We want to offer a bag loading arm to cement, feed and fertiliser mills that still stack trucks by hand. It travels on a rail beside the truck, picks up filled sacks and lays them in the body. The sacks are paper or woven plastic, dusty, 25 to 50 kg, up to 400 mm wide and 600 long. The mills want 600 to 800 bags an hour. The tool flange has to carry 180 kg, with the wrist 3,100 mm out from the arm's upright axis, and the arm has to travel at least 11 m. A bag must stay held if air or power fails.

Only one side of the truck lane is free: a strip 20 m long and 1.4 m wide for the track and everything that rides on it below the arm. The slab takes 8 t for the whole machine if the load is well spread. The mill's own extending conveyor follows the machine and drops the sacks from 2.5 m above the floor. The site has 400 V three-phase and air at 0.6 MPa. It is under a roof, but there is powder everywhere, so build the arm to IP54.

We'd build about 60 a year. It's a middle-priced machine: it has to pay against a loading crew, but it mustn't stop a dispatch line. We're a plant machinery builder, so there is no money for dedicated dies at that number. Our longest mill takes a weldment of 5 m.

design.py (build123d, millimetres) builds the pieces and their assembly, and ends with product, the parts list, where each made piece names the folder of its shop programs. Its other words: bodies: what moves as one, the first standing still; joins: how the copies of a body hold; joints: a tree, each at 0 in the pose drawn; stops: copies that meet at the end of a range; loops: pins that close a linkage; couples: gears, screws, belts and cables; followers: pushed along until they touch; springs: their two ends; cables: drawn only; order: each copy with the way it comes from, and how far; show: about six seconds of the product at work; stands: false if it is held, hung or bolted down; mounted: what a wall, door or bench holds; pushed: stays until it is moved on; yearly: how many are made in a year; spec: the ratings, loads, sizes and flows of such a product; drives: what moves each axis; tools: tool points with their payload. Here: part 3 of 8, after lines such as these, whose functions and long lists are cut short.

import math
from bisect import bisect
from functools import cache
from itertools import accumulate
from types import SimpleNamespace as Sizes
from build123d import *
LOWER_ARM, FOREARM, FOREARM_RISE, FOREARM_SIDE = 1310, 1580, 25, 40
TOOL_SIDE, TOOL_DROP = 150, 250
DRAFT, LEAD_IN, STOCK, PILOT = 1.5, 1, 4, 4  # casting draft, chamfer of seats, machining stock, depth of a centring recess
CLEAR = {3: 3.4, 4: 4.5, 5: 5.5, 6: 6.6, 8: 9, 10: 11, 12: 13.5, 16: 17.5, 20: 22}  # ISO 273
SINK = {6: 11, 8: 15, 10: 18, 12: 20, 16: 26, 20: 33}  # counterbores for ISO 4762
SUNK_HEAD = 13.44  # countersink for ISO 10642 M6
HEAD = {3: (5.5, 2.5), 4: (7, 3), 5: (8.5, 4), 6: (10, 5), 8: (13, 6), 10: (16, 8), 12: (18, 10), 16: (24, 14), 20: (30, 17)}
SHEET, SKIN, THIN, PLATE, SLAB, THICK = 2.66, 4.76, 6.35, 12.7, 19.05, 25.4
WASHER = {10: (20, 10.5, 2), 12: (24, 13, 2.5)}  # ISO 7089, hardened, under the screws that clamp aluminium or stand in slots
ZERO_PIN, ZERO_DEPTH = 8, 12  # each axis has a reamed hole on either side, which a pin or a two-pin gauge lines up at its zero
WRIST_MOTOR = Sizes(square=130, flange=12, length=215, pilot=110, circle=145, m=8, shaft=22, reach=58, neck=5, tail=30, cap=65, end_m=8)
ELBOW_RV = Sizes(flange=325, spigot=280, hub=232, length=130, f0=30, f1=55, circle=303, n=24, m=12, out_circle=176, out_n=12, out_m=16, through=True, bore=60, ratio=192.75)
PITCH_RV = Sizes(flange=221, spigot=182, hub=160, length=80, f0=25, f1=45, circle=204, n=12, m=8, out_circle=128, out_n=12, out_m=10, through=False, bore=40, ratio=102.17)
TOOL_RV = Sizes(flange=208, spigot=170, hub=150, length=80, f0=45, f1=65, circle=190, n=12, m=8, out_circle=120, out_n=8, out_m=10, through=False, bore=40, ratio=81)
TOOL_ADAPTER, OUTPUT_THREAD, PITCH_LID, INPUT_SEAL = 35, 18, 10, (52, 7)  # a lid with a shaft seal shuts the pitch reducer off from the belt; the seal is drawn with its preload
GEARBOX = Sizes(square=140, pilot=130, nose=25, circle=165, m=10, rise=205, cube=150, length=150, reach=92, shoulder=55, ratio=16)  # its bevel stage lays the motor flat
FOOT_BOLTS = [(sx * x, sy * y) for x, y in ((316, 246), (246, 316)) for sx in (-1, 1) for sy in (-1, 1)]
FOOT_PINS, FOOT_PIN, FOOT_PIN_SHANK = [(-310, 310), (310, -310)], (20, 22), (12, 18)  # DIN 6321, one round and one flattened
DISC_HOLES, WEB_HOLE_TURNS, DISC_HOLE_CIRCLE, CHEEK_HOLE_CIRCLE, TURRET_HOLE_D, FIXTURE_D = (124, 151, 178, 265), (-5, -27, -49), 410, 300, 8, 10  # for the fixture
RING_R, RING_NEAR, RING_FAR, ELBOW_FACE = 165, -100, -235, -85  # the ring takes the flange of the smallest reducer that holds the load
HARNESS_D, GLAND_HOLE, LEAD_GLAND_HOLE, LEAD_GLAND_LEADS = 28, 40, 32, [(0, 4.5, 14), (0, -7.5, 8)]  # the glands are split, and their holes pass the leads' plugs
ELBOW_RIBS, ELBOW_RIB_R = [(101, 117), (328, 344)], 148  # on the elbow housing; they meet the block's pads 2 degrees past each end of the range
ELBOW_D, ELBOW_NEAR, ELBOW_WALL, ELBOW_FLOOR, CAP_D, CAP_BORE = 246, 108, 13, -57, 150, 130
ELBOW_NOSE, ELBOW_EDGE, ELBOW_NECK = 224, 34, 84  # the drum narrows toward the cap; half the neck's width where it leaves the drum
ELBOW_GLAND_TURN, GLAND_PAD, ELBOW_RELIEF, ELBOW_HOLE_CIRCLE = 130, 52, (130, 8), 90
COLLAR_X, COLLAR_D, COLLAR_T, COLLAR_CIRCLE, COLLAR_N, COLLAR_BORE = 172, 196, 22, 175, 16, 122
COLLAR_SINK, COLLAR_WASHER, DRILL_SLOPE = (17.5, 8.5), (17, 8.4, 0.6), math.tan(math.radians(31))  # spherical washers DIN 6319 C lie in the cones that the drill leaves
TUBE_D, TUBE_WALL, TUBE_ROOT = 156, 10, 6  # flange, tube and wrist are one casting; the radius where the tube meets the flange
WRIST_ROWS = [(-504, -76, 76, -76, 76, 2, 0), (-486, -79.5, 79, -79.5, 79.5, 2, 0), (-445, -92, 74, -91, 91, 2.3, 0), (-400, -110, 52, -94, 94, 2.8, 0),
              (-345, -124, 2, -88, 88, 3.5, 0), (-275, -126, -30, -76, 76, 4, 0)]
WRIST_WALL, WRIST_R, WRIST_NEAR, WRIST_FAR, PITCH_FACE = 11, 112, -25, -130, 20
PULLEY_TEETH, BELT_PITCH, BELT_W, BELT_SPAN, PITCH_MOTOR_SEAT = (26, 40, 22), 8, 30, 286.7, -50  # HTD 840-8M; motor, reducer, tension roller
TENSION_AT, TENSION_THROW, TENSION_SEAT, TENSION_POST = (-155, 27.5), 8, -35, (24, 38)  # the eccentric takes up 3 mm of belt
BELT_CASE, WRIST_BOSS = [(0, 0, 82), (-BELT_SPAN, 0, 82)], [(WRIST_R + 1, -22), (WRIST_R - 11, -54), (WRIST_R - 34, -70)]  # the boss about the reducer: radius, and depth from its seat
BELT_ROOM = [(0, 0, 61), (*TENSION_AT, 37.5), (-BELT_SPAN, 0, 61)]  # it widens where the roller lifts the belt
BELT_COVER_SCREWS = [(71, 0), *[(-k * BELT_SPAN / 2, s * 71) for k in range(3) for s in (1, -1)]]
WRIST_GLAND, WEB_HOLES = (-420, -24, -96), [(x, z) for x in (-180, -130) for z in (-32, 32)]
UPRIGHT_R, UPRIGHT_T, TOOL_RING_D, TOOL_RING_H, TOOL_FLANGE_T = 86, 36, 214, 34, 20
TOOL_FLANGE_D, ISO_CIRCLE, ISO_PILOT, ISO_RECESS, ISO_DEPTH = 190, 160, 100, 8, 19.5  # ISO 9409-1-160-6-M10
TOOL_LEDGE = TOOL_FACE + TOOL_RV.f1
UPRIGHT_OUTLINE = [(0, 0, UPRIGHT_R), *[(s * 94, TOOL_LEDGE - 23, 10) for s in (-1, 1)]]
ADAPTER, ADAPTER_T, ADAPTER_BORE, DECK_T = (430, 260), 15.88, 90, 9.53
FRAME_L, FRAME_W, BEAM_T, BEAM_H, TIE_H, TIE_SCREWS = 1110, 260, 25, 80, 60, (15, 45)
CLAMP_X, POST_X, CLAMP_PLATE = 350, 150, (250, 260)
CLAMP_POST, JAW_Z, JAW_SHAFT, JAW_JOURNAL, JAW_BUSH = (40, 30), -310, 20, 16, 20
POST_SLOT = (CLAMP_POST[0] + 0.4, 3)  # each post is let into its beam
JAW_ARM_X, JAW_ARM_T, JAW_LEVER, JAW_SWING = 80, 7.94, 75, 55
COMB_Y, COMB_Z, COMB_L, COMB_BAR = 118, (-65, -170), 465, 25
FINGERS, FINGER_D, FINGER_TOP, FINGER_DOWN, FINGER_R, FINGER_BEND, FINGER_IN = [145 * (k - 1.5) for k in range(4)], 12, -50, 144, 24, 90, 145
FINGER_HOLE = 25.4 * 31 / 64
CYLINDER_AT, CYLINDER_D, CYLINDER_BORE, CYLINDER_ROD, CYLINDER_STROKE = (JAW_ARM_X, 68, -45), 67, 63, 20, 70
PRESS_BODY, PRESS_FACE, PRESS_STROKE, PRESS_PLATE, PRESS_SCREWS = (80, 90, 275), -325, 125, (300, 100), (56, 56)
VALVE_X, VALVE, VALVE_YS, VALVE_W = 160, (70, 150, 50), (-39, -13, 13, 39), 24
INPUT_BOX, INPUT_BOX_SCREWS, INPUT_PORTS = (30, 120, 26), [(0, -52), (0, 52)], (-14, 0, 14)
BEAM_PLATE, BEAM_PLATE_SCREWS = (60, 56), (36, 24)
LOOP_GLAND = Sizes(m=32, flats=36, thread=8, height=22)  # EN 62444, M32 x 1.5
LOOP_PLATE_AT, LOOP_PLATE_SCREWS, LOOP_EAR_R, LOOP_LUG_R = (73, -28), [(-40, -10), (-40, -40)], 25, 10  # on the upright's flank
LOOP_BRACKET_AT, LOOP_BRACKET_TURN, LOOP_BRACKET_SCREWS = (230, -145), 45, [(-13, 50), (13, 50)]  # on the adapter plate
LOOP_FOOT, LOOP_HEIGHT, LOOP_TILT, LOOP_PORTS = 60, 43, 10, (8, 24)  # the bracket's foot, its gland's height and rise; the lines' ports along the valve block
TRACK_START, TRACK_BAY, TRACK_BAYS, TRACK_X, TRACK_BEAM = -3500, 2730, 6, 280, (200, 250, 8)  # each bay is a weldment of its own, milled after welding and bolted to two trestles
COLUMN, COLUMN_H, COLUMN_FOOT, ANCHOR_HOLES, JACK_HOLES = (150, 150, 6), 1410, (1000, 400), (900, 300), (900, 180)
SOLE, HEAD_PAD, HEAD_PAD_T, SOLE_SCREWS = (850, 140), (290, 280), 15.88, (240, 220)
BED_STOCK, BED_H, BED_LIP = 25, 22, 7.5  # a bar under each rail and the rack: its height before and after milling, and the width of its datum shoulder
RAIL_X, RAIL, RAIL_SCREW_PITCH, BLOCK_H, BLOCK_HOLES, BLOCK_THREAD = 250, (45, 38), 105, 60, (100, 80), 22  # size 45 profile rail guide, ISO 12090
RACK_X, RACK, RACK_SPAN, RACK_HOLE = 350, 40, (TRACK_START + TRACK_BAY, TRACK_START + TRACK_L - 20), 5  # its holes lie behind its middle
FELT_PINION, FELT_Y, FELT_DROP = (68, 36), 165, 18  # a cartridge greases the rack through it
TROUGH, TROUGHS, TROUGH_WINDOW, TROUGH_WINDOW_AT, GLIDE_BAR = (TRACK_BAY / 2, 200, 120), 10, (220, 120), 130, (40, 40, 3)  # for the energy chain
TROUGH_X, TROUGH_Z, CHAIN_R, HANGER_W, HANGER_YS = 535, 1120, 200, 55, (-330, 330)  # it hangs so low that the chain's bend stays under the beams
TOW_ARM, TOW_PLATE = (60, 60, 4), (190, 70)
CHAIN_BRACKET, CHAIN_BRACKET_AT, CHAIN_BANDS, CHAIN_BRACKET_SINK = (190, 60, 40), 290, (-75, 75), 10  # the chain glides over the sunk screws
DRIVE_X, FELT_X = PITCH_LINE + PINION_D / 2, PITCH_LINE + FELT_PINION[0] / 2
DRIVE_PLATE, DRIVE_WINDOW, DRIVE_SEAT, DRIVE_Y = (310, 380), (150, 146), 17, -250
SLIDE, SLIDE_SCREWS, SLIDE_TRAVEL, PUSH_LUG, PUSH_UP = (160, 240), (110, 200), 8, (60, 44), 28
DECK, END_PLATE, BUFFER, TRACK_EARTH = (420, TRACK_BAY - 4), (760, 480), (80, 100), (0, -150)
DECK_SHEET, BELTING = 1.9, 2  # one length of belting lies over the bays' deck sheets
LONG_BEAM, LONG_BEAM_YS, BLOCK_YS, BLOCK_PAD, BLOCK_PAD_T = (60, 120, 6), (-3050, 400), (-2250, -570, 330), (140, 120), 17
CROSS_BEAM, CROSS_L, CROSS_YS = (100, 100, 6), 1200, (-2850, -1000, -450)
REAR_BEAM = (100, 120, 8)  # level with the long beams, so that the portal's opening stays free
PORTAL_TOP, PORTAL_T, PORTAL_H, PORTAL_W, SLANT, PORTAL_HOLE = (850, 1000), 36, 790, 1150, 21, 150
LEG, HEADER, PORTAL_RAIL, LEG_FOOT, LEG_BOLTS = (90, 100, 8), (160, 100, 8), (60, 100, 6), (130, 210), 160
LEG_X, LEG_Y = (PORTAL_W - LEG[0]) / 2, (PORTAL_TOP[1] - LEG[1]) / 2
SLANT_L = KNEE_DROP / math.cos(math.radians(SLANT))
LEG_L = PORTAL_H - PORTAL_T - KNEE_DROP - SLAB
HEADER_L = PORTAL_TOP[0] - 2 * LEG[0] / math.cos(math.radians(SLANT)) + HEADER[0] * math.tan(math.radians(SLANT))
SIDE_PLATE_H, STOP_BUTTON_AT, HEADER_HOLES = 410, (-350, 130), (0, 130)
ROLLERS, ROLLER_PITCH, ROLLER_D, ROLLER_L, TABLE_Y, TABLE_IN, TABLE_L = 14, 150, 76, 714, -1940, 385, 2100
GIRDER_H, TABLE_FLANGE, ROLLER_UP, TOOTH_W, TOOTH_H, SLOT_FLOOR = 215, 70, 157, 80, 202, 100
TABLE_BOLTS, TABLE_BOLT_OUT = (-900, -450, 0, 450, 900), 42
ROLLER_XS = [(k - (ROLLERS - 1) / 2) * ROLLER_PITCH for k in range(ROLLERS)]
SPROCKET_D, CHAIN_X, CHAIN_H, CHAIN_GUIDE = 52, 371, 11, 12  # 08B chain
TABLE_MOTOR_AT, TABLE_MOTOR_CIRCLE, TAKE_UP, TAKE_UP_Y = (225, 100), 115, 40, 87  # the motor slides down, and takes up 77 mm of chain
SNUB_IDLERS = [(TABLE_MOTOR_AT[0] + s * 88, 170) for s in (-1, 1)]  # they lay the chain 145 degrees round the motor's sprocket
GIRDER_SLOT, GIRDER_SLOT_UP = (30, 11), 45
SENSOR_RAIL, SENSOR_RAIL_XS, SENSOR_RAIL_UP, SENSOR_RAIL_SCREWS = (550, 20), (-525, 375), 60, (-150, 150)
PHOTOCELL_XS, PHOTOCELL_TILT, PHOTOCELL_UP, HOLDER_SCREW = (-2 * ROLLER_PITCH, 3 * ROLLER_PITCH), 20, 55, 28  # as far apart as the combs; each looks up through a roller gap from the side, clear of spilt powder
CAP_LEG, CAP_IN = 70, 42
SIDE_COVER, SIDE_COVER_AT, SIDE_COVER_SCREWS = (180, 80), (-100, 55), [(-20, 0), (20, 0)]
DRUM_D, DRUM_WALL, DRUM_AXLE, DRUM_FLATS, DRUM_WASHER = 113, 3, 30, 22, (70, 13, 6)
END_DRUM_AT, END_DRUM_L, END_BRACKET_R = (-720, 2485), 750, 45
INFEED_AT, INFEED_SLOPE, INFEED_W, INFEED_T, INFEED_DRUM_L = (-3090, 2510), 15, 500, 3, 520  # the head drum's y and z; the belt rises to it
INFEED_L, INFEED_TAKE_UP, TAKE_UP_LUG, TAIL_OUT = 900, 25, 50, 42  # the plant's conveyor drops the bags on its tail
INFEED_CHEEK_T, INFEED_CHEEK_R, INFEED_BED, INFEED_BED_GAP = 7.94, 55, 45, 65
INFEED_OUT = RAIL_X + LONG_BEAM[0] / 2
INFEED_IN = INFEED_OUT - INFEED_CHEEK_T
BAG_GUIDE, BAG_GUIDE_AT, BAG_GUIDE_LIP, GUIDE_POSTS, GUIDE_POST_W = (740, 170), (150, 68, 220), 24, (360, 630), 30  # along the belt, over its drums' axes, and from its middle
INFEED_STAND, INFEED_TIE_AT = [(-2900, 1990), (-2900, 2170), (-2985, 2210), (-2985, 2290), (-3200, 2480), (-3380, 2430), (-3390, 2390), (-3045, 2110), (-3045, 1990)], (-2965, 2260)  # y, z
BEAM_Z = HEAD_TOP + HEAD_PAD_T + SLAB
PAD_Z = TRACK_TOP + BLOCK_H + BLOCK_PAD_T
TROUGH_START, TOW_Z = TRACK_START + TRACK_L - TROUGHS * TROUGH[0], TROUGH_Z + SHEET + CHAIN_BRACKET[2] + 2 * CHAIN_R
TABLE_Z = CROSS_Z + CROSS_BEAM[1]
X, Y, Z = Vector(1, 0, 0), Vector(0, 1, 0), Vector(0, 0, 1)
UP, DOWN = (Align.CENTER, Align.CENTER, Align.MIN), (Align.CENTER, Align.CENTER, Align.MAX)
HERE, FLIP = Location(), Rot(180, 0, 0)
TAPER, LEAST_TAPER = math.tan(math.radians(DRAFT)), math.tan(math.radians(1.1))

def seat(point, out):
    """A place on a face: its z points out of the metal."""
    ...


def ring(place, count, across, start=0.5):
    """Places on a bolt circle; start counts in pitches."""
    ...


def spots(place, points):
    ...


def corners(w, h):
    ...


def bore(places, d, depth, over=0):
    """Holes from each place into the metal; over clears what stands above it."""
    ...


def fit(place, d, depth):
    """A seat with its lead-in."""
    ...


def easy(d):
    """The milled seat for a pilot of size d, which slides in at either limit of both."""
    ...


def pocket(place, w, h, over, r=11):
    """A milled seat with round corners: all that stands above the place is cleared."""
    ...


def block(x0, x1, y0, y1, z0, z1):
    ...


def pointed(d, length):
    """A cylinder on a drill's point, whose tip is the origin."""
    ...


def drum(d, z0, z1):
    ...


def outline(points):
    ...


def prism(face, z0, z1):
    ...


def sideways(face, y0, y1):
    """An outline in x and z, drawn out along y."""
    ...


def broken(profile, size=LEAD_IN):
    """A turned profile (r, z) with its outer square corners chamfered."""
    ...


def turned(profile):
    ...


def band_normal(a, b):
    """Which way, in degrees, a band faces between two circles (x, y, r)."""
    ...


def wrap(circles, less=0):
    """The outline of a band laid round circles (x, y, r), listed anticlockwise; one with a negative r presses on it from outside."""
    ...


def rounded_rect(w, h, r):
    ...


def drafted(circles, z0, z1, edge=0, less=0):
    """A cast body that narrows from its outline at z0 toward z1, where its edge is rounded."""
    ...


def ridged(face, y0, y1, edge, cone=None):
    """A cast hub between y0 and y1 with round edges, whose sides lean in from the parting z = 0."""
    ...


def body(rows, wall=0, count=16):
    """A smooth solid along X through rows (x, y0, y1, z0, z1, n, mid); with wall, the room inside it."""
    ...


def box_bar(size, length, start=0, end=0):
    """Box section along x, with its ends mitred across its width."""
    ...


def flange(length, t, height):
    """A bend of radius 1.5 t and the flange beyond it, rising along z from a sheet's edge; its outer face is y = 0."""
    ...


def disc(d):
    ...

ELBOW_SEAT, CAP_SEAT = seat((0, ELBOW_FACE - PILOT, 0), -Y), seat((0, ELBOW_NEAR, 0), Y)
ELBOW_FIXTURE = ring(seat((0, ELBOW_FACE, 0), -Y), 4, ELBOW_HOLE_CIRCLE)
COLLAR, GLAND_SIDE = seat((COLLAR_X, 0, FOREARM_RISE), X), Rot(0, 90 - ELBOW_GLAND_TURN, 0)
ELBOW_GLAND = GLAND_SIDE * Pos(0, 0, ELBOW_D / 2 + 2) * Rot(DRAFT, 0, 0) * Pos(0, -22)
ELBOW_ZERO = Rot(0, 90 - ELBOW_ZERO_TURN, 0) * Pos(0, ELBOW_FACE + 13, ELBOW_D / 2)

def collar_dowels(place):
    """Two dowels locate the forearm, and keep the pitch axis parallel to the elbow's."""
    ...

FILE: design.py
def elbow_neck():
    """From the drum's middle to the collar, whose face leans in from the parting."""
    r, end = COLLAR_D / 2, COLLAR_X + 1
    ellipses = [Plane.YZ * Pos(0, FOREARM_RISE + z, x) * Wire.make_ellipse(across, r + z) for x, across, z in ((0, ELBOW_NECK, -4), (end + 6, r + 0.1, 0.2))]
    lean = 2 * TAPER * COLLAR_D
    return Solid.make_loft(ellipses, True) & prism(outline([(-1, -2 * r), (end - lean / 2, -2 * r), (end + lean / 2, 0), (end - lean / 2, 2 * r), (-1, 2 * r)]), -2 * r, 2 * r)


@cache
def elbow_skin():
    r, far = ELBOW_D / 2, ELBOW_FACE - PILOT - 3
    with BuildPart() as skin:
        with BuildSketch(Plane.XY):
            Polygon((0, far), (r + far * TAPER, far), (r, 0), (ELBOW_NOSE / 2, ELBOW_NEAR + 3), (0, ELBOW_NEAR + 3), align=None)
            fillet(vertices().group_by(Axis.Y)[-1].sort_by(Axis.X)[-1], ELBOW_EDGE)
        revolve(axis=Axis.Y)
        add(elbow_neck())
        pad = [(x, z + r - 6, 3) for x, z in corners(GLAND_PAD - 6, 10)]
        add([GLAND_SIDE * (Plane.XZ * drafted(pad, 0, reach)) for reach in (52, -6)])
        for first, last in ELBOW_RIBS:
            edges = [(r - 10, first, 3), (ELBOW_RIB_R - 3, first, 3), (ELBOW_RIB_R - 3, last, -3), (r - 10, last, -3)]
            add(Plane.XZ * drafted([(*tuple(Vector(out, inward).rotate(Axis.Z, turn))[:2], 3) for out, turn, inward in edges], 0, -ELBOW_FACE))
        add(seat((0, far, 0), -Y) * Solid.make_cone(ELBOW_RELIEF[0] / 2 - 1, ELBOW_RELIEF[0] / 2, 15, Plane((0, 0, -PILOT - 3 - ELBOW_RELIEF[1]))), mode=Mode.SUBTRACT)
    return skin.part


@cache
def elbow_room():
    r, top = ELBOW_D / 2 - ELBOW_WALL - 2, ELBOW_NEAR - ELBOW_WALL
    with BuildPart() as room:
        with BuildSketch(Plane.XY):
            Polygon((0, ELBOW_FLOOR), (r, ELBOW_FLOOR), (r, 0), (ELBOW_NOSE / 2 - ELBOW_WALL, top), (0, top), align=None)
            fillet(vertices().group_by(Axis.Y)[-1].sort_by(Axis.X)[-1], 26)
        revolve(axis=Axis.Y)
        add([CAP_SEAT * drum(CAP_BORE - 2 * STOCK, -40, 35), COLLAR * drum(COLLAR_BORE, -130, 45)])
    return room.part


def make_elbow_housing():
    with BuildPart() as housing:
        add(elbow_skin())
        add(elbow_room(), mode=Mode.SUBTRACT)
        bore(ELBOW_SEAT, ELBOW_D + 4, 0, over=10)
        fit(ELBOW_SEAT, easy(ELBOW_RV.hub), PILOT)
        bore(ring(seat((0, ELBOW_FACE, 0), -Y), ELBOW_RV.out_n, ELBOW_RV.out_circle), ELBOW_RV.out_m, ELBOW_FLOOR - ELBOW_FACE)
        bore(ELBOW_FIXTURE, 12, ELBOW_FLOOR - ELBOW_FACE)  # for the fixture; plugged, since this floor shuts the grease in
        bore(CAP_SEAT, ELBOW_D, 0, over=10)
        fit(CAP_SEAT, CAP_BORE, ELBOW_WALL + 1)
        bore(COLLAR, COLLAR_D + 10, 0, over=10)
        bore(collar_dowels(COLLAR), 10, 12)
        bore(ring(COLLAR, COLLAR_N, COLLAR_CIRCLE), 8, 21)
        bore(ELBOW_GLAND, GLAND_HOLE, 22)
        bore(ELBOW_ZERO, ZERO_PIN, ZERO_DEPTH)
    return housing.part


ELBOW_CAP = broken([(0, 4), (14, 4), (17, 7), (CAP_D / 2 - 4, 7), (CAP_D / 2, 3), (CAP_D / 2, 0), (CAP_BORE / 2 + 0.04, 0), (CAP_BORE / 2 + 0.04, -11), (0, -11)], 0.5)


def make_elbow_cap():
    with BuildPart() as cap:
        add(turned(ELBOW_CAP))
        bore(Pos(0, 0, 4), 10, 15)  # takes a puller, and is plugged
    return cap.part


# ---------------------------------------------------------------- forearm and wrist; x = 0 is the pitch axis
PITCH_SEAT, BELT_FACE = seat((0, WRIST_NEAR, 0), Y), seat((0, WRIST_FAR, 0), -Y)
PITCH_MOTOR, ROOT = seat((-BELT_SPAN, PITCH_MOTOR_SEAT, 0), Y), seat((COLLAR_X - FOREARM, 0, 0), X)
ROOT_SCREWS, TUBE_L = ring(ROOT * Pos(0, 0, COLLAR_T), COLLAR_N, COLLAR_CIRCLE), FOREARM - COLLAR_X + WRIST_ROWS[1][0]
ROOT_CONES = [p * Pos(0, 0, -COLLAR_SINK[1] - COLLAR_SINK[0] / 2 * DRILL_SLOPE) for p in ROOT_SCREWS]
WEB_FIXTURE = [seat((x, WRIST_NEAR + STOCK, z), Y) for x, z in WEB_HOLES]
TENSION_PLACE = seat((TENSION_AT[0], TENSION_SEAT, TENSION_AT[1]), -Y)
PITCH_SEAT_DEPTH = PITCH_RV.length + PITCH_LID - PITCH_RV.f1 + 3
UPRIGHT_SEAT, TOOL_SEAT = seat((0, PITCH_FACE - PILOT, 0), -Y), seat((0, TOOL_SIDE, TOOL_LEDGE), -Z)
UPRIGHT_SCREWS, UPRIGHT_SINK = ring(seat((0, PITCH_FACE + 22, 0), Y), PITCH_RV.out_n, PITCH_RV.out_circle), WASHER[10][0] + 2
FOREARM_ZERO, UPRIGHT_ZERO = Pos(0, WRIST_NEAR - 12, WRIST_R), seat((UPRIGHT_R + 1, PITCH_FACE + 11, 0), X)
RING_ZERO, FLANGE_ZERO = seat((-TOOL_RING_D / 2 - 1, TOOL_SIDE, TOOL_LEDGE + 20), -X), seat((-TOOL_FLANGE_D / 2, 0, TOOL_FLANGE_T / 2), -X)
LOOP_PLATE_SEAT = Rot(0, -band_normal(UPRIGHT_OUTLINE[-1], UPRIGHT_OUTLINE[0]), 0) * seat((UPRIGHT_R, *LOOP_PLATE_AT), X)
LOOP_PLATE_HOLES, LOOP_PLATE_DEPTH = spots(LOOP_PLATE_SEAT, LOOP_PLATE_SCREWS), 14


@cache
def forearm_skin():
    r, rim, lean = TUBE_D / 2, COLLAR_D / 2, 120 * TAPER
    with BuildPart() as root:
        with BuildSketch(Plane.XZ):
            Polygon((0, -STOCK - lean), (rim, -STOCK - lean), (rim, COLLAR_T), (r, COLLAR_T), (r, TUBE_L), (0, TUBE_L), align=None)
            fillet(vertices().filter_by(lambda v: abs(v.X - r) < 0.1).sort_by(Axis.Y)[0], TUBE_ROOT)
        revolve(axis=Axis.Z)
    with BuildPart() as skin:
        end = ROOT.position.X - STOCK - 1
        add(ROOT * root.part & sideways(outline([(end, 0), (end + lean, -120), (0, -120), (0, 120), (end + lean, 120)]), -200, 200))
        add(body(WRIST_ROWS, count=12))
        add(seat(WRIST_GLAND, -Z) * Solid.make_cone(GLAND_PAD / 2 + 1, GLAND_PAD / 2, 26, Plane((0, 0, -26))))
        add(ridged(wrap(BELT_CASE), WRIST_FAR - 4, WRIST_NEAR + 4, 6))
        add(ridged(disc(2 * WRIST_R), WRIST_FAR, WRIST_NEAR + 3.9, 3, PITCH_SEAT * turned([(0, 20), (WRIST_R + 1, 20), *WRIST_BOSS, (0, WRIST_BOSS[-1][1])])))
    return skin.part


@cache
def forearm_room():
    wall = -BELT_SPAN - 78
    with BuildPart() as room:
        add(body(WRIST_ROWS, WRIST_WALL + 5, count=12) & block(WRIST_ROWS[1][0] - 10, wall, -200, 200, -200, 200))
        add(ROOT * turned([(0, -40), (COLLAR_BORE / 2, -40), (COLLAR_BORE / 2, COLLAR_T), (TUBE_D / 2 - TUBE_WALL, 4 * COLLAR_T), (TUBE_D / 2 - TUBE_WALL, TUBE_L - 5), (0, TUBE_L - 5)]))
        add(sideways(wrap(BELT_ROOM), WRIST_FAR - 35, PITCH_MOTOR_SEAT - 18))
        add(Plane.YZ * prism(Pos(PITCH_MOTOR_SEAT - 38, 0) * rounded_rect(36, 64, 14), wall - 10, wall + 40))  # the core runs on into the belt's room
        add(sideways(wrap([(0, 0, 60), (-BELT_SPAN + 140, 0, 60)]), PITCH_MOTOR_SEAT - 30, WRIST_NEAR - 12))
        add(PITCH_SEAT * drum(PITCH_RV.spigot - 2 * STOCK - 2, -50, 35))
    return room.part


def make_forearm():
    with BuildPart() as forearm:
        add(forearm_skin())
        add(forearm_room(), mode=Mode.SUBTRACT)
        bore(ROOT * FLIP, COLLAR_D + 10, 0, over=10)
        add([p * pointed(COLLAR_SINK[0], COLLAR_SINK[1] + TUBE_ROOT) for p in ROOT_CONES], mode=Mode.SUBTRACT)
        bore(ROOT_SCREWS, CLEAR[8], COLLAR_T)
        bore(collar_dowels(ROOT * FLIP), 10, 15)
        bore(PITCH_SEAT, 2 * WRIST_R + 4, 0, over=10)
        fit(PITCH_SEAT, easy(PITCH_RV.spigot), PITCH_SEAT_DEPTH)
        bore(ring(PITCH_SEAT, PITCH_RV.n, PITCH_RV.circle), PITCH_RV.m, 22)
        pocket(PITCH_MOTOR, WRIST_MOTOR.square + 10, WRIST_MOTOR.square + 10, 80)
        fit(PITCH_MOTOR, easy(WRIST_MOTOR.pilot), 19)
        bore(ring(PITCH_MOTOR, 4, WRIST_MOTOR.circle), WRIST_MOTOR.m, 19)
        add(sideways(wrap(BELT_CASE, -5), WRIST_FAR - 10, WRIST_FAR), mode=Mode.SUBTRACT)
        bore(spots(BELT_FACE, BELT_COVER_SCREWS), 6, 18)
        bore(seat(WRIST_GLAND, -Z), GLAND_HOLE, 32)
        bore(WEB_FIXTURE, 8, 20)
        bore(TENSION_PLACE, TENSION_POST[0] + 4, 0, over=5)
        bore(TENSION_PLACE, 8, 16)
        bore(FOREARM_ZERO, ZERO_PIN, ZERO_DEPTH)
    return forearm.part


ROLLER_POST = [(max(r, CLEAR[8] / 2), z) for r, z in broken([(0, 0), (TENSION_POST[0] / 2, 0), (TENSION_POST[0] / 2, TENSION_POST[1]), (0, TENSION_POST[1])], 0.5)]


def make_tension_post():
    with BuildPart() as post:
        add(turned(ROLLER_POST))
    return post.part


def make_belt_cover():
    with BuildPart() as cover:
        add(prism(wrap(BELT_CASE, 3), 0, SKIN))
        bore(spots(Pos(0, 0, SKIN), BELT_COVER_SCREWS), CLEAR[6], SKIN)
    return cover.part


@cache
def tool_housing_skin():
    """A ring for the tool reducer, and an upright with two gussets for the pitch reducer's output."""
    under, back, top = TOOL_LEDGE - 3, PITCH_FACE - PILOT - 2, TOOL_LEDGE + TOOL_RING_H
    lean = (UPRIGHT_R - under) * LEAST_TAPER
    with BuildPart() as skin:
        with BuildSketch(Plane.YZ):
            Polygon((back - lean, under), (TOOL_SIDE, under), (TOOL_SIDE - 2, top), (back + UPRIGHT_T + 14, -40), (back + UPRIGHT_T, UPRIGHT_R + 5), (back, UPRIGHT_R + 5), align=None)
        extrude(amount=UPRIGHT_R + 20, both=True)
        add(sideways(wrap(UPRIGHT_OUTLINE), 0, 300), mode=Mode.INTERSECT)
        add(drafted([(x, y + back + UPRIGHT_T + 108, 8) for x, y in corners(150, 200)], UPRIGHT_R + 20, top - 1), mode=Mode.SUBTRACT)
        add(Pos(0, TOOL_SIDE) * turned([(0, under), (TOOL_RING_D / 2 + 1, under), (TOOL_RING_D / 2, top - 8), (TOOL_RING_D / 2 - 8, top), (0, top)]))
        add(Pos(0, TOOL_SIDE, under) * Solid.make_cone(TOOL_RV.spigot / 2 - STOCK, TOOL_RV.spigot / 2 - STOCK + 90 * TAPER, 90), mode=Mode.SUBTRACT)
    return skin.part


def make_tool_housing():
    with BuildPart() as housing:
        add(tool_housing_skin())
        add(block(-200, 200, -50, 300, TOOL_LEDGE - 10, TOOL_LEDGE), mode=Mode.SUBTRACT)
        bore(UPRIGHT_SEAT, 2 * UPRIGHT_R + 16, 0, over=10)
        fit(TOOL_SEAT, easy(TOOL_RV.spigot), 88)
        bore(ring(TOOL_SEAT, TOOL_RV.n, TOOL_RV.circle), TOOL_RV.m, 22)
        fit(UPRIGHT_SEAT, easy(PITCH_RV.hub), PILOT)
        bore(UPRIGHT_SCREWS, UPRIGHT_SINK, 0, over=30)
        bore(UPRIGHT_SCREWS, CLEAR[10], 22)
        bore([UPRIGHT_ZERO, RING_ZERO], ZERO_PIN, ZERO_DEPTH)
        bore(LOOP_PLATE_HOLES, 6, LOOP_PLATE_DEPTH)
    return housing.part


def make_loop_plate():
    """Holds the hose loop's upper gland in line with the gap behind the tool motor."""
    top = Pos(0, 0, DECK_T)
    with BuildPart() as holder:
        with BuildSketch():
            add(wrap([(0, 0, LOOP_EAR_R), *[(*at, LOOP_LUG_R) for at in LOOP_PLATE_SCREWS]]))
        extrude(amount=DECK_T)
        bore(top, LOOP_GLAND.m, DECK_T)
        bore(spots(top, LOOP_PLATE_SCREWS), CLEAR[6], DECK_T)
    return holder.part


TOOL_FLANGE = broken([(0, ISO_RECESS), (ISO_PILOT / 2, ISO_RECESS), (ISO_PILOT / 2, 0), (TOOL_FLANGE_D / 2, 0), (TOOL_FLANGE_D / 2, TOOL_FLANGE_T + PILOT), (TOOL_RV.hub / 2, TOOL_FLANGE_T + PILOT),
                      (TOOL_RV.hub / 2, TOOL_FLANGE_T), (0, TOOL_FLANGE_T)], 0.5)
ISO_SCREWS, ISO_DOWEL = ring(FLIP, 6, ISO_CIRCLE), FLIP * Pos(ISO_CIRCLE / 2, 0)
TOOL_DRAIN, TOOL_DRAIN_L = seat((0, 0, ISO_RECESS), -Z), TOOL_FLANGE_T - ISO_RECESS  # the tool reducer's grease leaves through the middle of the flange
TOOL_FILL, TOOL_FILL_L = seat((TOOL_RV.spigot / 2 - 1, 0, TOOL_RV.length + TOOL_ADAPTER - 8), X), (TOOL_RV.spigot - WRIST_MOTOR.pilot) / 2  # and enters through the side of its motor flange


def make_tool_flange():
    with BuildPart() as flange_:
        add(turned(TOOL_FLANGE))
        screws = ring(FLIP, TOOL_RV.out_n, TOOL_RV.out_circle)
        bore(screws, SINK[10] - 1, 11)
        bore(screws, CLEAR[10], TOOL_FLANGE_T)
        bore(ISO_SCREWS, 10, ISO_DEPTH)
        bore(ISO_DOWEL, 10, 14)
        bore(FLANGE_ZERO, ZERO_PIN, ZERO_DEPTH)
        bore(TOOL_DRAIN, 10, TOOL_DRAIN_L)
    return flange_.part


# ---------------------------------------------------------------- gripper; z = 0 is the tool flange's face
FRAME_TOP, BEAM_IN = -ADAPTER_T, FRAME_W / 2 - BEAM_T
POST_XS = [s * CLAMP_X + d for s in (-1, 1) for d in (-POST_X, POST_X)]
END_TIE_XS = [s * (FRAME_L - BEAM_T) / 2 for s in (-1, 1)]
ADAPTER_SCREWS = [(x, s * (FRAME_W - BEAM_T) / 2) for x in (-165, 0, 165) for s in (-1, 1)]
CLAMP_PLATE_SCREWS = corners(190, FRAME_W - BEAM_T)
VALVE_SCREWS = [(VALVE_X, s * 66) for s in (-1, 1)]
LOOP_BRACKET_SEAT, LOOP_BEND = Pos(*LOOP_BRACKET_AT) * Rot(0, 0, LOOP_BRACKET_TURN), Pos(0, 2.5 * THIN, 2.5 * THIN)
LOOP_EAR = LOOP_BEND * Rot(-LOOP_TILT, 0, 0) * LOOP_BEND.inverse() * seat((0, 0, LOOP_HEIGHT), -Y)
BRACKET_SCREWS = [(s * (CYLINDER_AT[0] + d), s * CYLINDER_AT[1]) for s in (1, -1) for d in (-15, 15)]
CLAMP_AIR_HOLES, AIR_HOLE_D = [(-85, 30), (85, -30)], 44
POST_SLOTS = [seat((x, BEAM_T / 2 - POST_SLOT[1], -BEAM_H / 2), Y) for x in POST_XS]
BEAM_CROSS_HOLES = [seat((x, BEAM_T / 2, -z), Y) for x in sorted(POST_XS + END_TIE_XS) for z in TIE_SCREWS]
BEAM_FACE = seat((0, BEAM_T / 2, -BEAM_H / 2), Y)
BEAM_TOP_HOLES = [Pos(x, 0) for x in sorted({x for x, _ in ADAPTER_SCREWS} | {s * CLAMP_X + x for s in (-1, 1) for x, _ in CLAMP_PLATE_SCREWS})]
POST_L = FRAME_TOP - JAW_Z + 20
LEVER_PIN = (-JAW_LEVER * math.cos(math.radians(JAW_SWING / 2)), JAW_LEVER * math.sin(math.radians(JAW_SWING / 2)))


def plate(size, t, r):
    return prism(rounded_rect(*size, r), 0, t)


def make_adapter_plate():
    with BuildPart() as adapter:
        add(plate(ADAPTER, ADAPTER_T, 10))
        top = Pos(0, 0, ADAPTER_T)
        bore(ring(top, 6, ISO_CIRCLE), CLEAR[10], ADAPTER_T)
        bore(top * Pos(ISO_CIRCLE / 2, 0), 10, ADAPTER_T)
        bore(top, ADAPTER_BORE, ADAPTER_T)
        bore(spots(top, ADAPTER_SCREWS), CLEAR[8], ADAPTER_T)
        bore(spots(top, VALVE_SCREWS) + spots(top * LOOP_BRACKET_SEAT, LOOP_BRACKET_SCREWS), 6, ADAPTER_T)
    return adapter.part


def make_loop_bracket():
    """Holds the hose loop's lower gland. Its ear leans in over the foot, so that the loop rises clear of the frame."""
    bend = LOOP_BEND.position
    with BuildPart() as bracket:
        with BuildSketch():
            with Locations((0, bend.Y)):
                Rectangle(2 * LOOP_EAR_R, LOOP_FOOT - bend.Y, align=(Align.CENTER, Align.MIN))
            fillet(vertices().group_by(Axis.Y)[-1], LOOP_LUG_R)
        extrude(amount=THIN)
        revolve(faces().sort_by(Axis.Y)[0], Axis(bend, -X), 90 + LOOP_TILT)
        with BuildSketch(Plane(LOOP_EAR)):
            Rectangle(2 * LOOP_EAR_R, LOOP_HEIGHT - bend.Z, align=(Align.CENTER, Align.MAX))
            Circle(LOOP_EAR_R)
        extrude(amount=-THIN)
        bore(LOOP_EAR, LOOP_GLAND.m, THIN)
        bore(spots(Pos(0, 0, THIN), LOOP_BRACKET_SCREWS), CLEAR[6], THIN)
    return bracket.part


CENTRING_RING = broken([(38, -10), (ADAPTER_BORE / 2 - 0.1, -10), (ADAPTER_BORE / 2 - 0.1, 0), (ISO_PILOT / 2 - 0.03, 0), (ISO_PILOT / 2 - 0.03, 7.5), (38, 7.5)], 0.5)


def make_centring_ring():  # for the pilot of ISO 9409-1
    with BuildPart() as centring:
        add(turned(CENTRING_RING))
    return centring.part


def make_frame_beam():
    with BuildPart() as beam:
        Box(FRAME_L, BEAM_T, BEAM_H, align=DOWN)
        for slot in POST_SLOTS:
            pocket(slot, POST_SLOT[0], BEAM_H + 30, POST_SLOT[1])
        bore(BEAM_CROSS_HOLES, CLEAR[8], BEAM_T)
        bore(BEAM_TOP_HOLES, 8, 26)
        bore(spots(BEAM_FACE, corners(*BEAM_PLATE_SCREWS)), 6, 18)
    return beam.part


def make_beam_plate():
    with BuildPart() as cover:
        add(plate(BEAM_PLATE, SHEET, 4))
        bore(spots(Pos(0, 0, SHEET), corners(*BEAM_PLATE_SCREWS)), CLEAR[6], SHEET)
    return cover.part


def make_frame_tie():
    with BuildPart() as tie:
        Box(BEAM_T, 2 * BEAM_IN, TIE_H, align=DOWN)
        bore([seat((0, s * BEAM_IN, -z), Y * s) for s in (-1, 1) for z in TIE_SCREWS], 8, 28)
    return tie.part

def make_clamp_plate():
    with BuildPart() as top_plate:
        add(plate(CLAMP_PLATE, DECK_T, 8))
        top = Pos(0, 0, DECK_T)
        bore(spots(top, CLAMP_PLATE_SCREWS + corners(*PRESS_SCREWS)), CLEAR[8], DECK_T)
        bore(spots(top, BRACKET_SCREWS), CLEAR[8], DECK_T)
        bore(spots(top, CLAMP_AIR_HOLES), AIR_HOLE_D, DECK_T)
        bore(spots(top, INPUT_BOX_SCREWS), 4, DECK_T)
    return top_plate.part


def make_clamp_post():
    with BuildPart() as post:
        Box(*CLAMP_POST, POST_L, align=DOWN)
        bore([seat((0, CLAMP_POST[1] / 2, -z), Y) for z in TIE_SCREWS], CLEAR[8], CLAMP_POST[1])
        bore(seat((CLAMP_POST[0] / 2, 0, JAW_Z - FRAME_TOP), X), JAW_BUSH, CLAMP_POST[0])
    return post.part


JAW_SHOULDER, JAW_END = POST_X - CLAMP_POST[0] / 2 - 2.2, POST_X + 5
JAW_AXLE = broken([(0, -JAW_END), (JAW_JOURNAL / 2 - 0.03, -JAW_END), (JAW_JOURNAL / 2 - 0.03, -JAW_SHOULDER), (JAW_SHAFT / 2, -JAW_SHOULDER), (JAW_SHAFT / 2, JAW_SHOULDER),
                   (JAW_JOURNAL / 2 - 0.03, JAW_SHOULDER), (JAW_JOURNAL / 2 - 0.03, JAW_END), (0, JAW_END)], 0.5)


def make_jaw_shaft():
    with BuildPart() as shaft:
        add(turned(JAW_AXLE))
    return shaft.part


def make_jaw_arm():
    """Drawn flat: x outward from the shaft, y up."""
    upper, lower = [(COMB_Y, z) for z in COMB_Z]
    with BuildPart() as arm:
        with BuildSketch():
            add([wrap([(0, 0, 20), (*LEVER_PIN, 13)]), wrap([(0, 0, 20), (*upper, 26)]), wrap([(*upper, 26), (*lower, 23)])])
            with Locations(upper, lower):
                RectangleRounded(COMB_BAR + 0.4, COMB_BAR + 0.4, 2, mode=Mode.SUBTRACT)
        extrude(amount=JAW_ARM_T)
        bore(Pos(0, 0, JAW_ARM_T), JAW_SHAFT + 0.3, JAW_ARM_T)
        bore(Pos(*LEVER_PIN, JAW_ARM_T), 10, JAW_ARM_T)
    return arm.part


def make_comb_bar():
    with BuildPart() as bar:
        add(box_bar((COMB_BAR, COMB_BAR, 2), COMB_L))
        bore([Pos(COMB_L / 2 + x, 0, COMB_BAR / 2) for x in FINGERS], FINGER_HOLE, COMB_BAR)
    return bar.part


def make_finger():
    """From its top at the origin down, then in under the bag toward -x."""
    with BuildPart() as finger:
        with BuildLine(Plane.XZ):
            down = Line((0, 0), (0, -FINGER_DOWN))
            bend = JernArc(down @ 1, down % 1, FINGER_R, -FINGER_BEND)
            PolarLine(bend @ 1, FINGER_IN, direction=bend % 1)
        with BuildSketch():
            Circle(FINGER_D / 2)
        sweep()
    return finger.part


def make_press_plate():
    with BuildPart() as press:
        add(plate(PRESS_PLATE, THIN, 30))
        with Locations(*spots(Pos(0, 0, THIN), corners(*PRESS_SCREWS))):
            CounterSinkHole(CLEAR[6] / 2, SUNK_HEAD / 2, THIN, 90)
    return press.part


# ---------------------------------------------------------------- track, carriage and portal
RAIL_SCREW_XS, RACK_SCREW_XS = [[pitch * (k + 0.5) - TRACK_BAY / 2 for k in range(TRACK_BAY // pitch)] for pitch in (RAIL_SCREW_PITCH, 2 * RAIL_SCREW_PITCH)]
HEAD_BEAM_L, TIE_L = 2 * TRACK_X + TRACK_BEAM[0] + 40, 2 * TRACK_X - COLUMN[0]
BUFFER_Z = PAD_Z + LONG_BEAM[1] / 2
BUFFER_HOLES = [Pos(s * RAIL_X, BUFFER_Z - BEAM_Z - END_PLATE[1] / 2, SLAB) for s in (-1, 1)]
SOLE_HOLES = [Pos(s * TRACK_X + side * SOLE_SCREWS[0] / 2, (SOLE_SCREWS[1] - SOLE[1]) / 2, SLAB) for s in (-1, 1) for side in (-1, 1)]
TOW_HOLES, TOW_ARM_L = [Pos(x, 0, PLATE) for x in CHAIN_BANDS], PAD_Z - TOW_Z - PLATE
HEADER_FRONT = [Pos(HEADER_L / 2 + x, 0, HEADER[1] / 2) for x in HEADER_HOLES]
DRIVE_PLATE_X = RAIL_X - LONG_BEAM[0] / 2 - 10 + DRIVE_PLATE[0] / 2
SLIDE_SEAT, SLIDE_WAY = Pos(DRIVE_X - DRIVE_PLATE_X, 0, DRIVE_SEAT), (SLIDE[0] + SLIDE_TRAVEL, SLIDE[1] + 0.6)
FELT_HOLE, DRIVE_FIXTURE = Pos(FELT_X - DRIVE_PLATE_X, FELT_Y, SLAB), spots(Pos(DRIVE_X - DRIVE_PLATE_X, 0, SLAB), corners(SLIDE[0], SLIDE[1] + 40))


def make_track_beam():
    with BuildPart() as beam:
        add(box_bar(TRACK_BEAM, TRACK_BAY))
    return beam.part


def bed_bar(seat_w):
    """The flat bar from which a seat of this width is milled."""
    return 10 * math.ceil((seat_w + BED_LIP) / 10), BED_STOCK


def bed(seat_w, holes, back=0):
    """Its seat is z = 0, and its shoulder stands on the +y side."""
    (width, height), edge = bed_bar(seat_w), seat_w / 2 + BED_LIP
    with BuildPart() as bar:
        add(block(-TRACK_BAY / 2, TRACK_BAY / 2, edge - width, edge, -BED_H, height - BED_H))
        add(block(-TRACK_BAY, TRACK_BAY, -width, seat_w / 2, 0, height), mode=Mode.SUBTRACT)
        bore([Pos(x, back) for x in holes], 12, BED_H)
    return bar.part


def make_rail_bed():
    return bed(RAIL[0], RAIL_SCREW_XS)


def make_rack_bed():
    return bed(RACK, RACK_SCREW_XS, RACK_HOLE)


def make_sole_plate():
    with BuildPart() as sole:
        add(plate(SOLE, SLAB, 10))
        bore(SOLE_HOLES, 16, SLAB)
    return sole.part


def make_head_pad():
    with BuildPart() as pad:
        add(plate(HEAD_PAD, HEAD_PAD_T, 10))
        bore(spots(Pos(0, 0, HEAD_PAD_T), corners(*SOLE_SCREWS)), CLEAR[16], HEAD_PAD_T)
    return pad.part


def make_chain_trough():
    """Its window lets dirt out and, at the chain's fixed end, the cables."""
    length, width, height = TROUGH[0] - 4, *TROUGH[1:]
    start = Pos(-TROUGH[0] / 2, width / 2, SHEET)
    with BuildPart() as trough:
        add(block(-length / 2, length / 2, 2.5 * SHEET, width - 2.5 * SHEET, 0, SHEET))
        add([flange(length, SHEET, height), Pos(0, width) * Rot(0, 0, 180) * flange(length, SHEET, height)])
        pocket(start * Pos(TROUGH_WINDOW_AT, 0, -SHEET), *TROUGH_WINDOW, SHEET)
        bore([start * Pos(CHAIN_BRACKET_AT, y) for y in CHAIN_BANDS], CLEAR[8], SHEET)
    return trough.part


def make_trough_hanger():
    """Hangs from a track beam and reaches out under the trough; x as on the track, y up from the trough's floor."""
    leg, top, tip = TRACK_X + TRACK_BEAM[0] / 2 - 15, BEAM_Z - TROUGH_Z, TROUGH_X + TROUGH[1] / 2
    with BuildPart() as hanger:
        with BuildSketch():
            Polygon((leg - HANGER_W, top), (leg - HANGER_W, -HANGER_W), (leg, -HANGER_W), (tip, -HANGER_W / 2), (tip, 0), (leg, 0), (leg, top), align=None)
            fillet(vertices().sort_by_distance((leg, 0))[0], 30)
        extrude(amount=SKIN)
    return hanger.part


def make_glide_bar():
    """Carries the chain's upper run where it has no lower run to lie on."""
    with BuildPart() as bar:
        add(box_bar(GLIDE_BAR, TROUGH[0] - 4))
    return bar.part


def make_column():
    with BuildPart() as column:
        add(box_bar(COLUMN, COLUMN_H))
    return column.part


def make_head_beam():
    with BuildPart() as beam:
        add(box_bar(COLUMN, HEAD_BEAM_L))
    return beam.part


def make_column_tie():
    with BuildPart() as tie:
        add(box_bar(CROSS_BEAM, TIE_L))
    return tie.part


def make_column_foot():
    with BuildPart() as foot:
        add(plate(COLUMN_FOOT, SLAB, 20))
        bore(spots(Pos(0, 0, SLAB), corners(*ANCHOR_HOLES)), 24, SLAB)
        bore(spots(Pos(0, 0, SLAB), corners(*JACK_HOLES)), 20, SLAB)  # for the screws that level a trestle until it is grouted
    return foot.part


def make_deck_sheet():
    with BuildPart() as deck:
        Box(*DECK, DECK_SHEET, align=UP)
    return deck.part


def make_end_plate():
    with BuildPart() as end:
        add(plate(END_PLATE, SLAB, 20))
        bore(BUFFER_HOLES, 16, SLAB)
        bore(Pos(*TRACK_EARTH, SLAB), 8, SLAB)
    return end.part


def make_long_beam():
    with BuildPart() as beam:
        add(box_bar(LONG_BEAM, LONG_BEAM_YS[1] - LONG_BEAM_YS[0]))
    return beam.part


def make_beam_cap():
    w, h, wall = LONG_BEAM
    with BuildPart() as cap:
        add(plate((w - 2 * wall, h - 2 * wall), PLATE, wall))
    return cap.part


def make_cross_beam():
    with BuildPart() as beam:
        add(box_bar(CROSS_BEAM, CROSS_L))
    return beam.part


def make_rear_beam():
    with BuildPart() as beam:
        add(box_bar(REAR_BEAM, CROSS_L))
    return beam.part


def make_rear_post():
    with BuildPart() as post:
        add(box_bar(LEG, CROSS_BEAM[1]))
    return post.part


def make_tow_arm():
    with BuildPart() as arm:
        add(box_bar(TOW_ARM, TOW_ARM_L))
    return arm.part


def make_tow_plate():
    with BuildPart() as tow:
        add(plate(TOW_PLATE, PLATE, 8))
        bore(TOW_HOLES, 8, PLATE)
    return tow.part


def make_block_pad():
    with BuildPart() as pad:
        add(plate(BLOCK_PAD, BLOCK_PAD_T, 10))
        bore(spots(Pos(0, 0, BLOCK_PAD_T), corners(*BLOCK_HOLES)), CLEAR[12], BLOCK_PAD_T)
    return pad.part


def make_drive_plate():
    with BuildPart() as drive:
        add(plate(DRIVE_PLATE, SLAB, 20))
        pocket(SLIDE_SEAT, *SLIDE_WAY, SLAB - DRIVE_SEAT)
        pocket(SLIDE_SEAT * FLIP, *DRIVE_WINDOW, DRIVE_SEAT)
        bore(spots(SLIDE_SEAT, corners(*SLIDE_SCREWS)), 12, DRIVE_SEAT)
        bore(FELT_HOLE, 10, SLAB)
        bore(DRIVE_FIXTURE, FIXTURE_D, SLAB)
    return drive.part


def make_gearbox_slide():
    with BuildPart() as slide:
        with BuildSketch():
            RectangleRounded(*SLIDE, 12)
            with GridLocations(*SLIDE_SCREWS, 2, 2):
                SlotCenterToCenter(SLIDE_TRAVEL, CLEAR[12], mode=Mode.SUBTRACT)
        extrude(amount=SLAB)
        fit(Pos(0, 0, SLAB), easy(GEARBOX.pilot), SLAB)
        bore(ring(Pos(0, 0, SLAB), 4, GEARBOX.circle), CLEAR[10], SLAB)
    return slide.part


PUSH_HOLE = Pos(0, PUSH_UP - PUSH_LUG[1] / 2, SLAB)


def make_push_lug():
    with BuildPart() as lug:
        add(plate(PUSH_LUG, SLAB, 4))
        bore(PUSH_HOLE, 10, SLAB)
    return lug.part


LEG_SCREWS = [(0, s * LEG_BOLTS / 2) for s in (-1, 1)]


def make_leg_seat():
    with BuildPart() as seat_:
        add(plate(LEG_FOOT, THICK, 12))
        bore(spots(Pos(0, 0, THICK), LEG_SCREWS), 16, THICK)
    return seat_.part


def make_leg_foot():
    with BuildPart() as foot:
        add(plate(LEG_FOOT, SLAB, 12))
        bore(spots(Pos(0, 0, SLAB), LEG_SCREWS), CLEAR[16], SLAB)
    return foot.part


def make_portal_leg():
    with BuildPart() as leg:
        add(box_bar(LEG, LEG_L, 0, -SLANT / 2))
    return leg.part


def make_portal_slant():
    with BuildPart() as slant:
        add(box_bar(LEG, SLANT_L, SLANT / 2, SLANT))
    return slant.part


def make_portal_header():
    with BuildPart() as header:
        add(box_bar(HEADER, HEADER_L, SLANT, -SLANT))
        bore(HEADER_FRONT, 12, HEADER[2])  # the middle one takes an earthing screw
    return header.part


def make_portal_rail():
    with BuildPart() as rail:
        add(box_bar(PORTAL_RAIL, 2 * LEG_Y - LEG[1]))
    return rail.part


def make_portal_side():
    with BuildPart() as side:
        add(plate((PORTAL_TOP[1] - 30, SIDE_PLATE_H - 10), SKIN, 4))
        bore(Pos(*STOP_BUTTON_AT, SKIN), 22.5, SKIN)
    return side.part


def make_portal_top():
    with BuildPart() as top:
        add(plate(PORTAL_TOP, PORTAL_T, 12))
        bore(spots(Pos(0, 0, PORTAL_T), FOOT_BOLTS), 20, PORTAL_T)
        bore(spots(Pos(0, 0, PORTAL_T), FOOT_PINS), FOOT_PIN_SHANK[0], FOOT_PIN_SHANK[1] + 3)
        bore(Pos(0, 0, PORTAL_T), PORTAL_HOLE, PORTAL_T)  # for cables
    return top.part


# ---------------------------------------------------------------- roller table; sheets lie flat, x along the table, y up
def make_table_girder():
    edge = 2.5 * SKIN
    with BuildPart() as girder:
        add(block(-TABLE_L / 2, TABLE_L / 2, edge, GIRDER_H - edge, 0, SKIN))
        add([flange(TABLE_L, SKIN, TABLE_FLANGE), Pos(0, GIRDER_H) * Rot(0, 0, 180) * flange(TABLE_L, SKIN, TABLE_FLANGE)])
        bore([seat((x, GIRDER_H, TABLE_BOLT_OUT), Y) for x in TABLE_BOLTS], CLEAR[10], SKIN)
        with BuildSketch():
            with Locations(*[(x, GIRDER_SLOT_UP) for x in ROLLER_XS if x != TABLE_MOTOR_AT[0]]):
                SlotOverall(*GIRDER_SLOT)
            with Locations(*SNUB_IDLERS):
                Circle(CLEAR[10] / 2)
            with Locations((TABLE_MOTOR_AT[0], TAKE_UP_Y)):
                SlotCenterToCenter(TAKE_UP, 60, rotation=90)
                with PolarLocations(TABLE_MOTOR_CIRCLE / 2, 4, 45, rotate=False):
                    SlotCenterToCenter(TAKE_UP, CLEAR[8], rotation=90)
        extrude(amount=SKIN, mode=Mode.SUBTRACT)
    return girder.part


def make_roller_side():
    gap = ROLLER_PITCH - TOOTH_W
    with BuildPart() as side:
        with BuildSketch():
            add(outline([(-TABLE_L / 2, 2.5 * SKIN), (TABLE_L / 2, 2.5 * SKIN), (TABLE_L / 2, TOOTH_H), (-TABLE_L / 2, TOOTH_H)]))
            with Locations(*[(x + ROLLER_PITCH / 2, SLOT_FLOOR + 100) for x in ROLLER_XS[:-1]]):
                SlotOverall(200, gap, rotation=90, mode=Mode.SUBTRACT)
        extrude(amount=SKIN)
        add(flange(TABLE_L, SKIN, TABLE_FLANGE))
        bore([Pos(x, ROLLER_UP, SKIN) for x in ROLLER_XS], CLEAR[8], SKIN)
        bore([seat((x, 0, TABLE_BOLT_OUT), -Y) for x in TABLE_BOLTS], CLEAR[10], SKIN)
        bore([Pos(x + along, SENSOR_RAIL_UP, SKIN) for x in SENSOR_RAIL_XS for along in SENSOR_RAIL_SCREWS], CLEAR[6], SKIN)
        bore(spots(Pos(*SIDE_COVER_AT, SKIN), SIDE_COVER_SCREWS), 5, SKIN)
    return side.part


def make_side_cover():
    with BuildPart() as cover:
        add(plate(SIDE_COVER, SHEET, 4))
        bore(spots(Pos(0, 0, SHEET), SIDE_COVER_SCREWS), CLEAR[5], SHEET)
    return cover.part


CAP_DROP, GUIDE_IN = TOOTH_H - ROLLER_UP + SHEET + 5, TABLE_IN + SKIN + SHEET - CHAIN_X
GUIDE_L = ROLLER_XS[-1] - ROLLER_XS[0] + TOOTH_W
SENSOR_RAIL_HOLES = [seat((k * ROLLER_PITCH + HOLDER_SCREW, SENSOR_RAIL[1] / 2, SENSOR_RAIL[1] / 2), Y) for k in (-1.5, -0.5, 0.5, 1.5)]


def make_chain_cap():
    with BuildPart() as cap:
        add(block(-TOOTH_W / 2, TOOTH_W / 2, 2.5 * SHEET, CAP_LEG, 0, SHEET))
        add(flange(TOOTH_W, SHEET, CAP_IN))
        bore(Pos(0, CAP_DROP, SHEET), CLEAR[8], SHEET)
        bore(seat((0, 0, GUIDE_IN), -Y), CLEAR[4], SHEET)
    return cap.part


def make_chain_guide():
    """A wear strip 1 mm over the chain, which only touches the sprockets, and keeps it in their teeth."""
    with BuildPart() as guide:
        Box(GUIDE_L, CHAIN_GUIDE, CHAIN_GUIDE, align=DOWN)
        bore([Pos(x, 0) for x in ROLLER_XS], 4, CHAIN_GUIDE)
    return guide.part


def make_sensor_rail():
    length, side = SENSOR_RAIL
    with BuildPart() as rail:
        Box(length, side, side, align=UP)
        bore([Pos(x, 0, side) for x in SENSOR_RAIL_SCREWS] + SENSOR_RAIL_HOLES, 6, side)
    return rail.part


# ---------------------------------------------------------------- end drum and infeed belt; the belt's x runs from its head drum down to its tail, y up
def make_drum_bracket():
    """Stands on the portal's front cross beam; drawn about the drum's axis, x along the track."""
    x, y, half = CROSS_YS[-1] - END_DRUM_AT[0], TABLE_Z - END_DRUM_AT[1], CROSS_BEAM[0] / 2
    with BuildPart() as bracket:
        with BuildSketch():
            add(wrap([(0, 0, END_BRACKET_R), (x + half, y - half, 0.7 * half)]))
            with Locations((x, y)):
                Rectangle(8 * half, 4 * half, align=(Align.CENTER, Align.MAX), mode=Mode.SUBTRACT)
            Circle(CLEAR[12] / 2, mode=Mode.SUBTRACT)
        extrude(amount=INFEED_CHEEK_T)
    return bracket.part


def make_infeed_cheek():
    """The flats of the head drum's axle drop into one slot, and those of the tail drum's slide in the other."""
    r, slot, end = INFEED_CHEEK_R, DRUM_FLATS + 0.3, INFEED_L + 2 * INFEED_TAKE_UP
    with BuildPart() as cheek:
        with BuildSketch():
            add(wrap([(0, 0, r), (end - 12, 12 - r, 12), (end - 12, r - 12, 12)]))
            with Locations((0, -DRUM_AXLE / 2)):
                RectangleRounded(slot, 2 * r, 4, align=(Align.CENTER, Align.MIN), mode=Mode.SUBTRACT)
            with Locations((INFEED_L - INFEED_TAKE_UP - DRUM_AXLE / 2, 0)):
                RectangleRounded(5 * INFEED_TAKE_UP, slot, 4, align=(Align.MIN, Align.CENTER), mode=Mode.SUBTRACT)
        extrude(amount=INFEED_CHEEK_T)
    return cheek.part


def make_infeed_bed():
    """The belt slides on z = 0."""
    length, width = INFEED_L - 2 * INFEED_BED_GAP, 2 * INFEED_IN
    with BuildPart() as bed_:
        add(block(-length / 2, length / 2, 2.5 * SHEET, width - 2.5 * SHEET, 0, SHEET))
        add([flange(length, SHEET, INFEED_BED), Pos(0, width) * Rot(0, 0, 180) * flange(length, SHEET, INFEED_BED)])
    return bed_.part


def make_infeed_stand():
    with BuildPart() as stand:
        with BuildSketch():
            Polygon(*[(y - INFEED_AT[0], z - INFEED_AT[1]) for y, z in INFEED_STAND], align=None)
            fillet(vertices(), 8)
        extrude(amount=INFEED_CHEEK_T)
    return stand.part


def make_infeed_tie():
    with BuildPart() as tie:
        add(box_bar(GLIDE_BAR, 2 * TABLE_IN))
    return tie.part


def make_bag_guide():
    """Its lip at y = 0 is the top edge, and turns away from the bags."""
    length, height = BAG_GUIDE
    with BuildPart() as guide:
        add(block(-length / 2, length / 2, 2.5 * SHEET, height, 0, SHEET))
        add(flange(length, SHEET, BAG_GUIDE_LIP))
    return guide.part


def make_guide_post():
    """Stands on a cheek's outside, x = 0, and reaches in over the belt's edge."""
    w, reach, top = GUIDE_POST_W, INFEED_OUT - BAG_GUIDE_AT[2] - SHEET, BAG_GUIDE_AT[1] + BAG_GUIDE[1] - 40
    with BuildPart() as post:
        with BuildSketch():
            Polygon((0, -w), (w, -w), (w, top - w), (0, top), (-reach, top), (-reach, top - 3 * w), (0, top - 3 * w), align=None)
        extrude(amount=THIN)
    return post.part


# ---------------------------------------------------------------- bought parts; their teeth, balls and passages are left plain
@cache
def make_screw(m, length):
    """ISO 4762; its head bears on z = 0."""
    head, across = HEAD[m]
    with BuildPart() as screw:
        add(turned([(0, -length), (m / 2 - 0.3, -length), (m / 2, 0.3 - length), (m / 2, 0), (head / 2, 0), (head / 2, 0.9 * m), (head / 2 - 0.1 * m, m), (0, m)]))
        add(prism(outline([(p.position.X, p.position.Y) for p in ring(HERE, 6, across / math.cos(math.pi / 6))]), 0.45 * m, m), mode=Mode.SUBTRACT)
    return screw.part


@cache
def make_hexagon_screw(m, length):
    """ISO 4017, threaded up to its head, which bears on z = 0."""
    return turned([(0, -length), (m / 2 - 0.6, -length), (m / 2, 0.6 - length), (m / 2, 0), (0, 0)]) + hexagon(1.6 * m, 0, 0.64 * m)
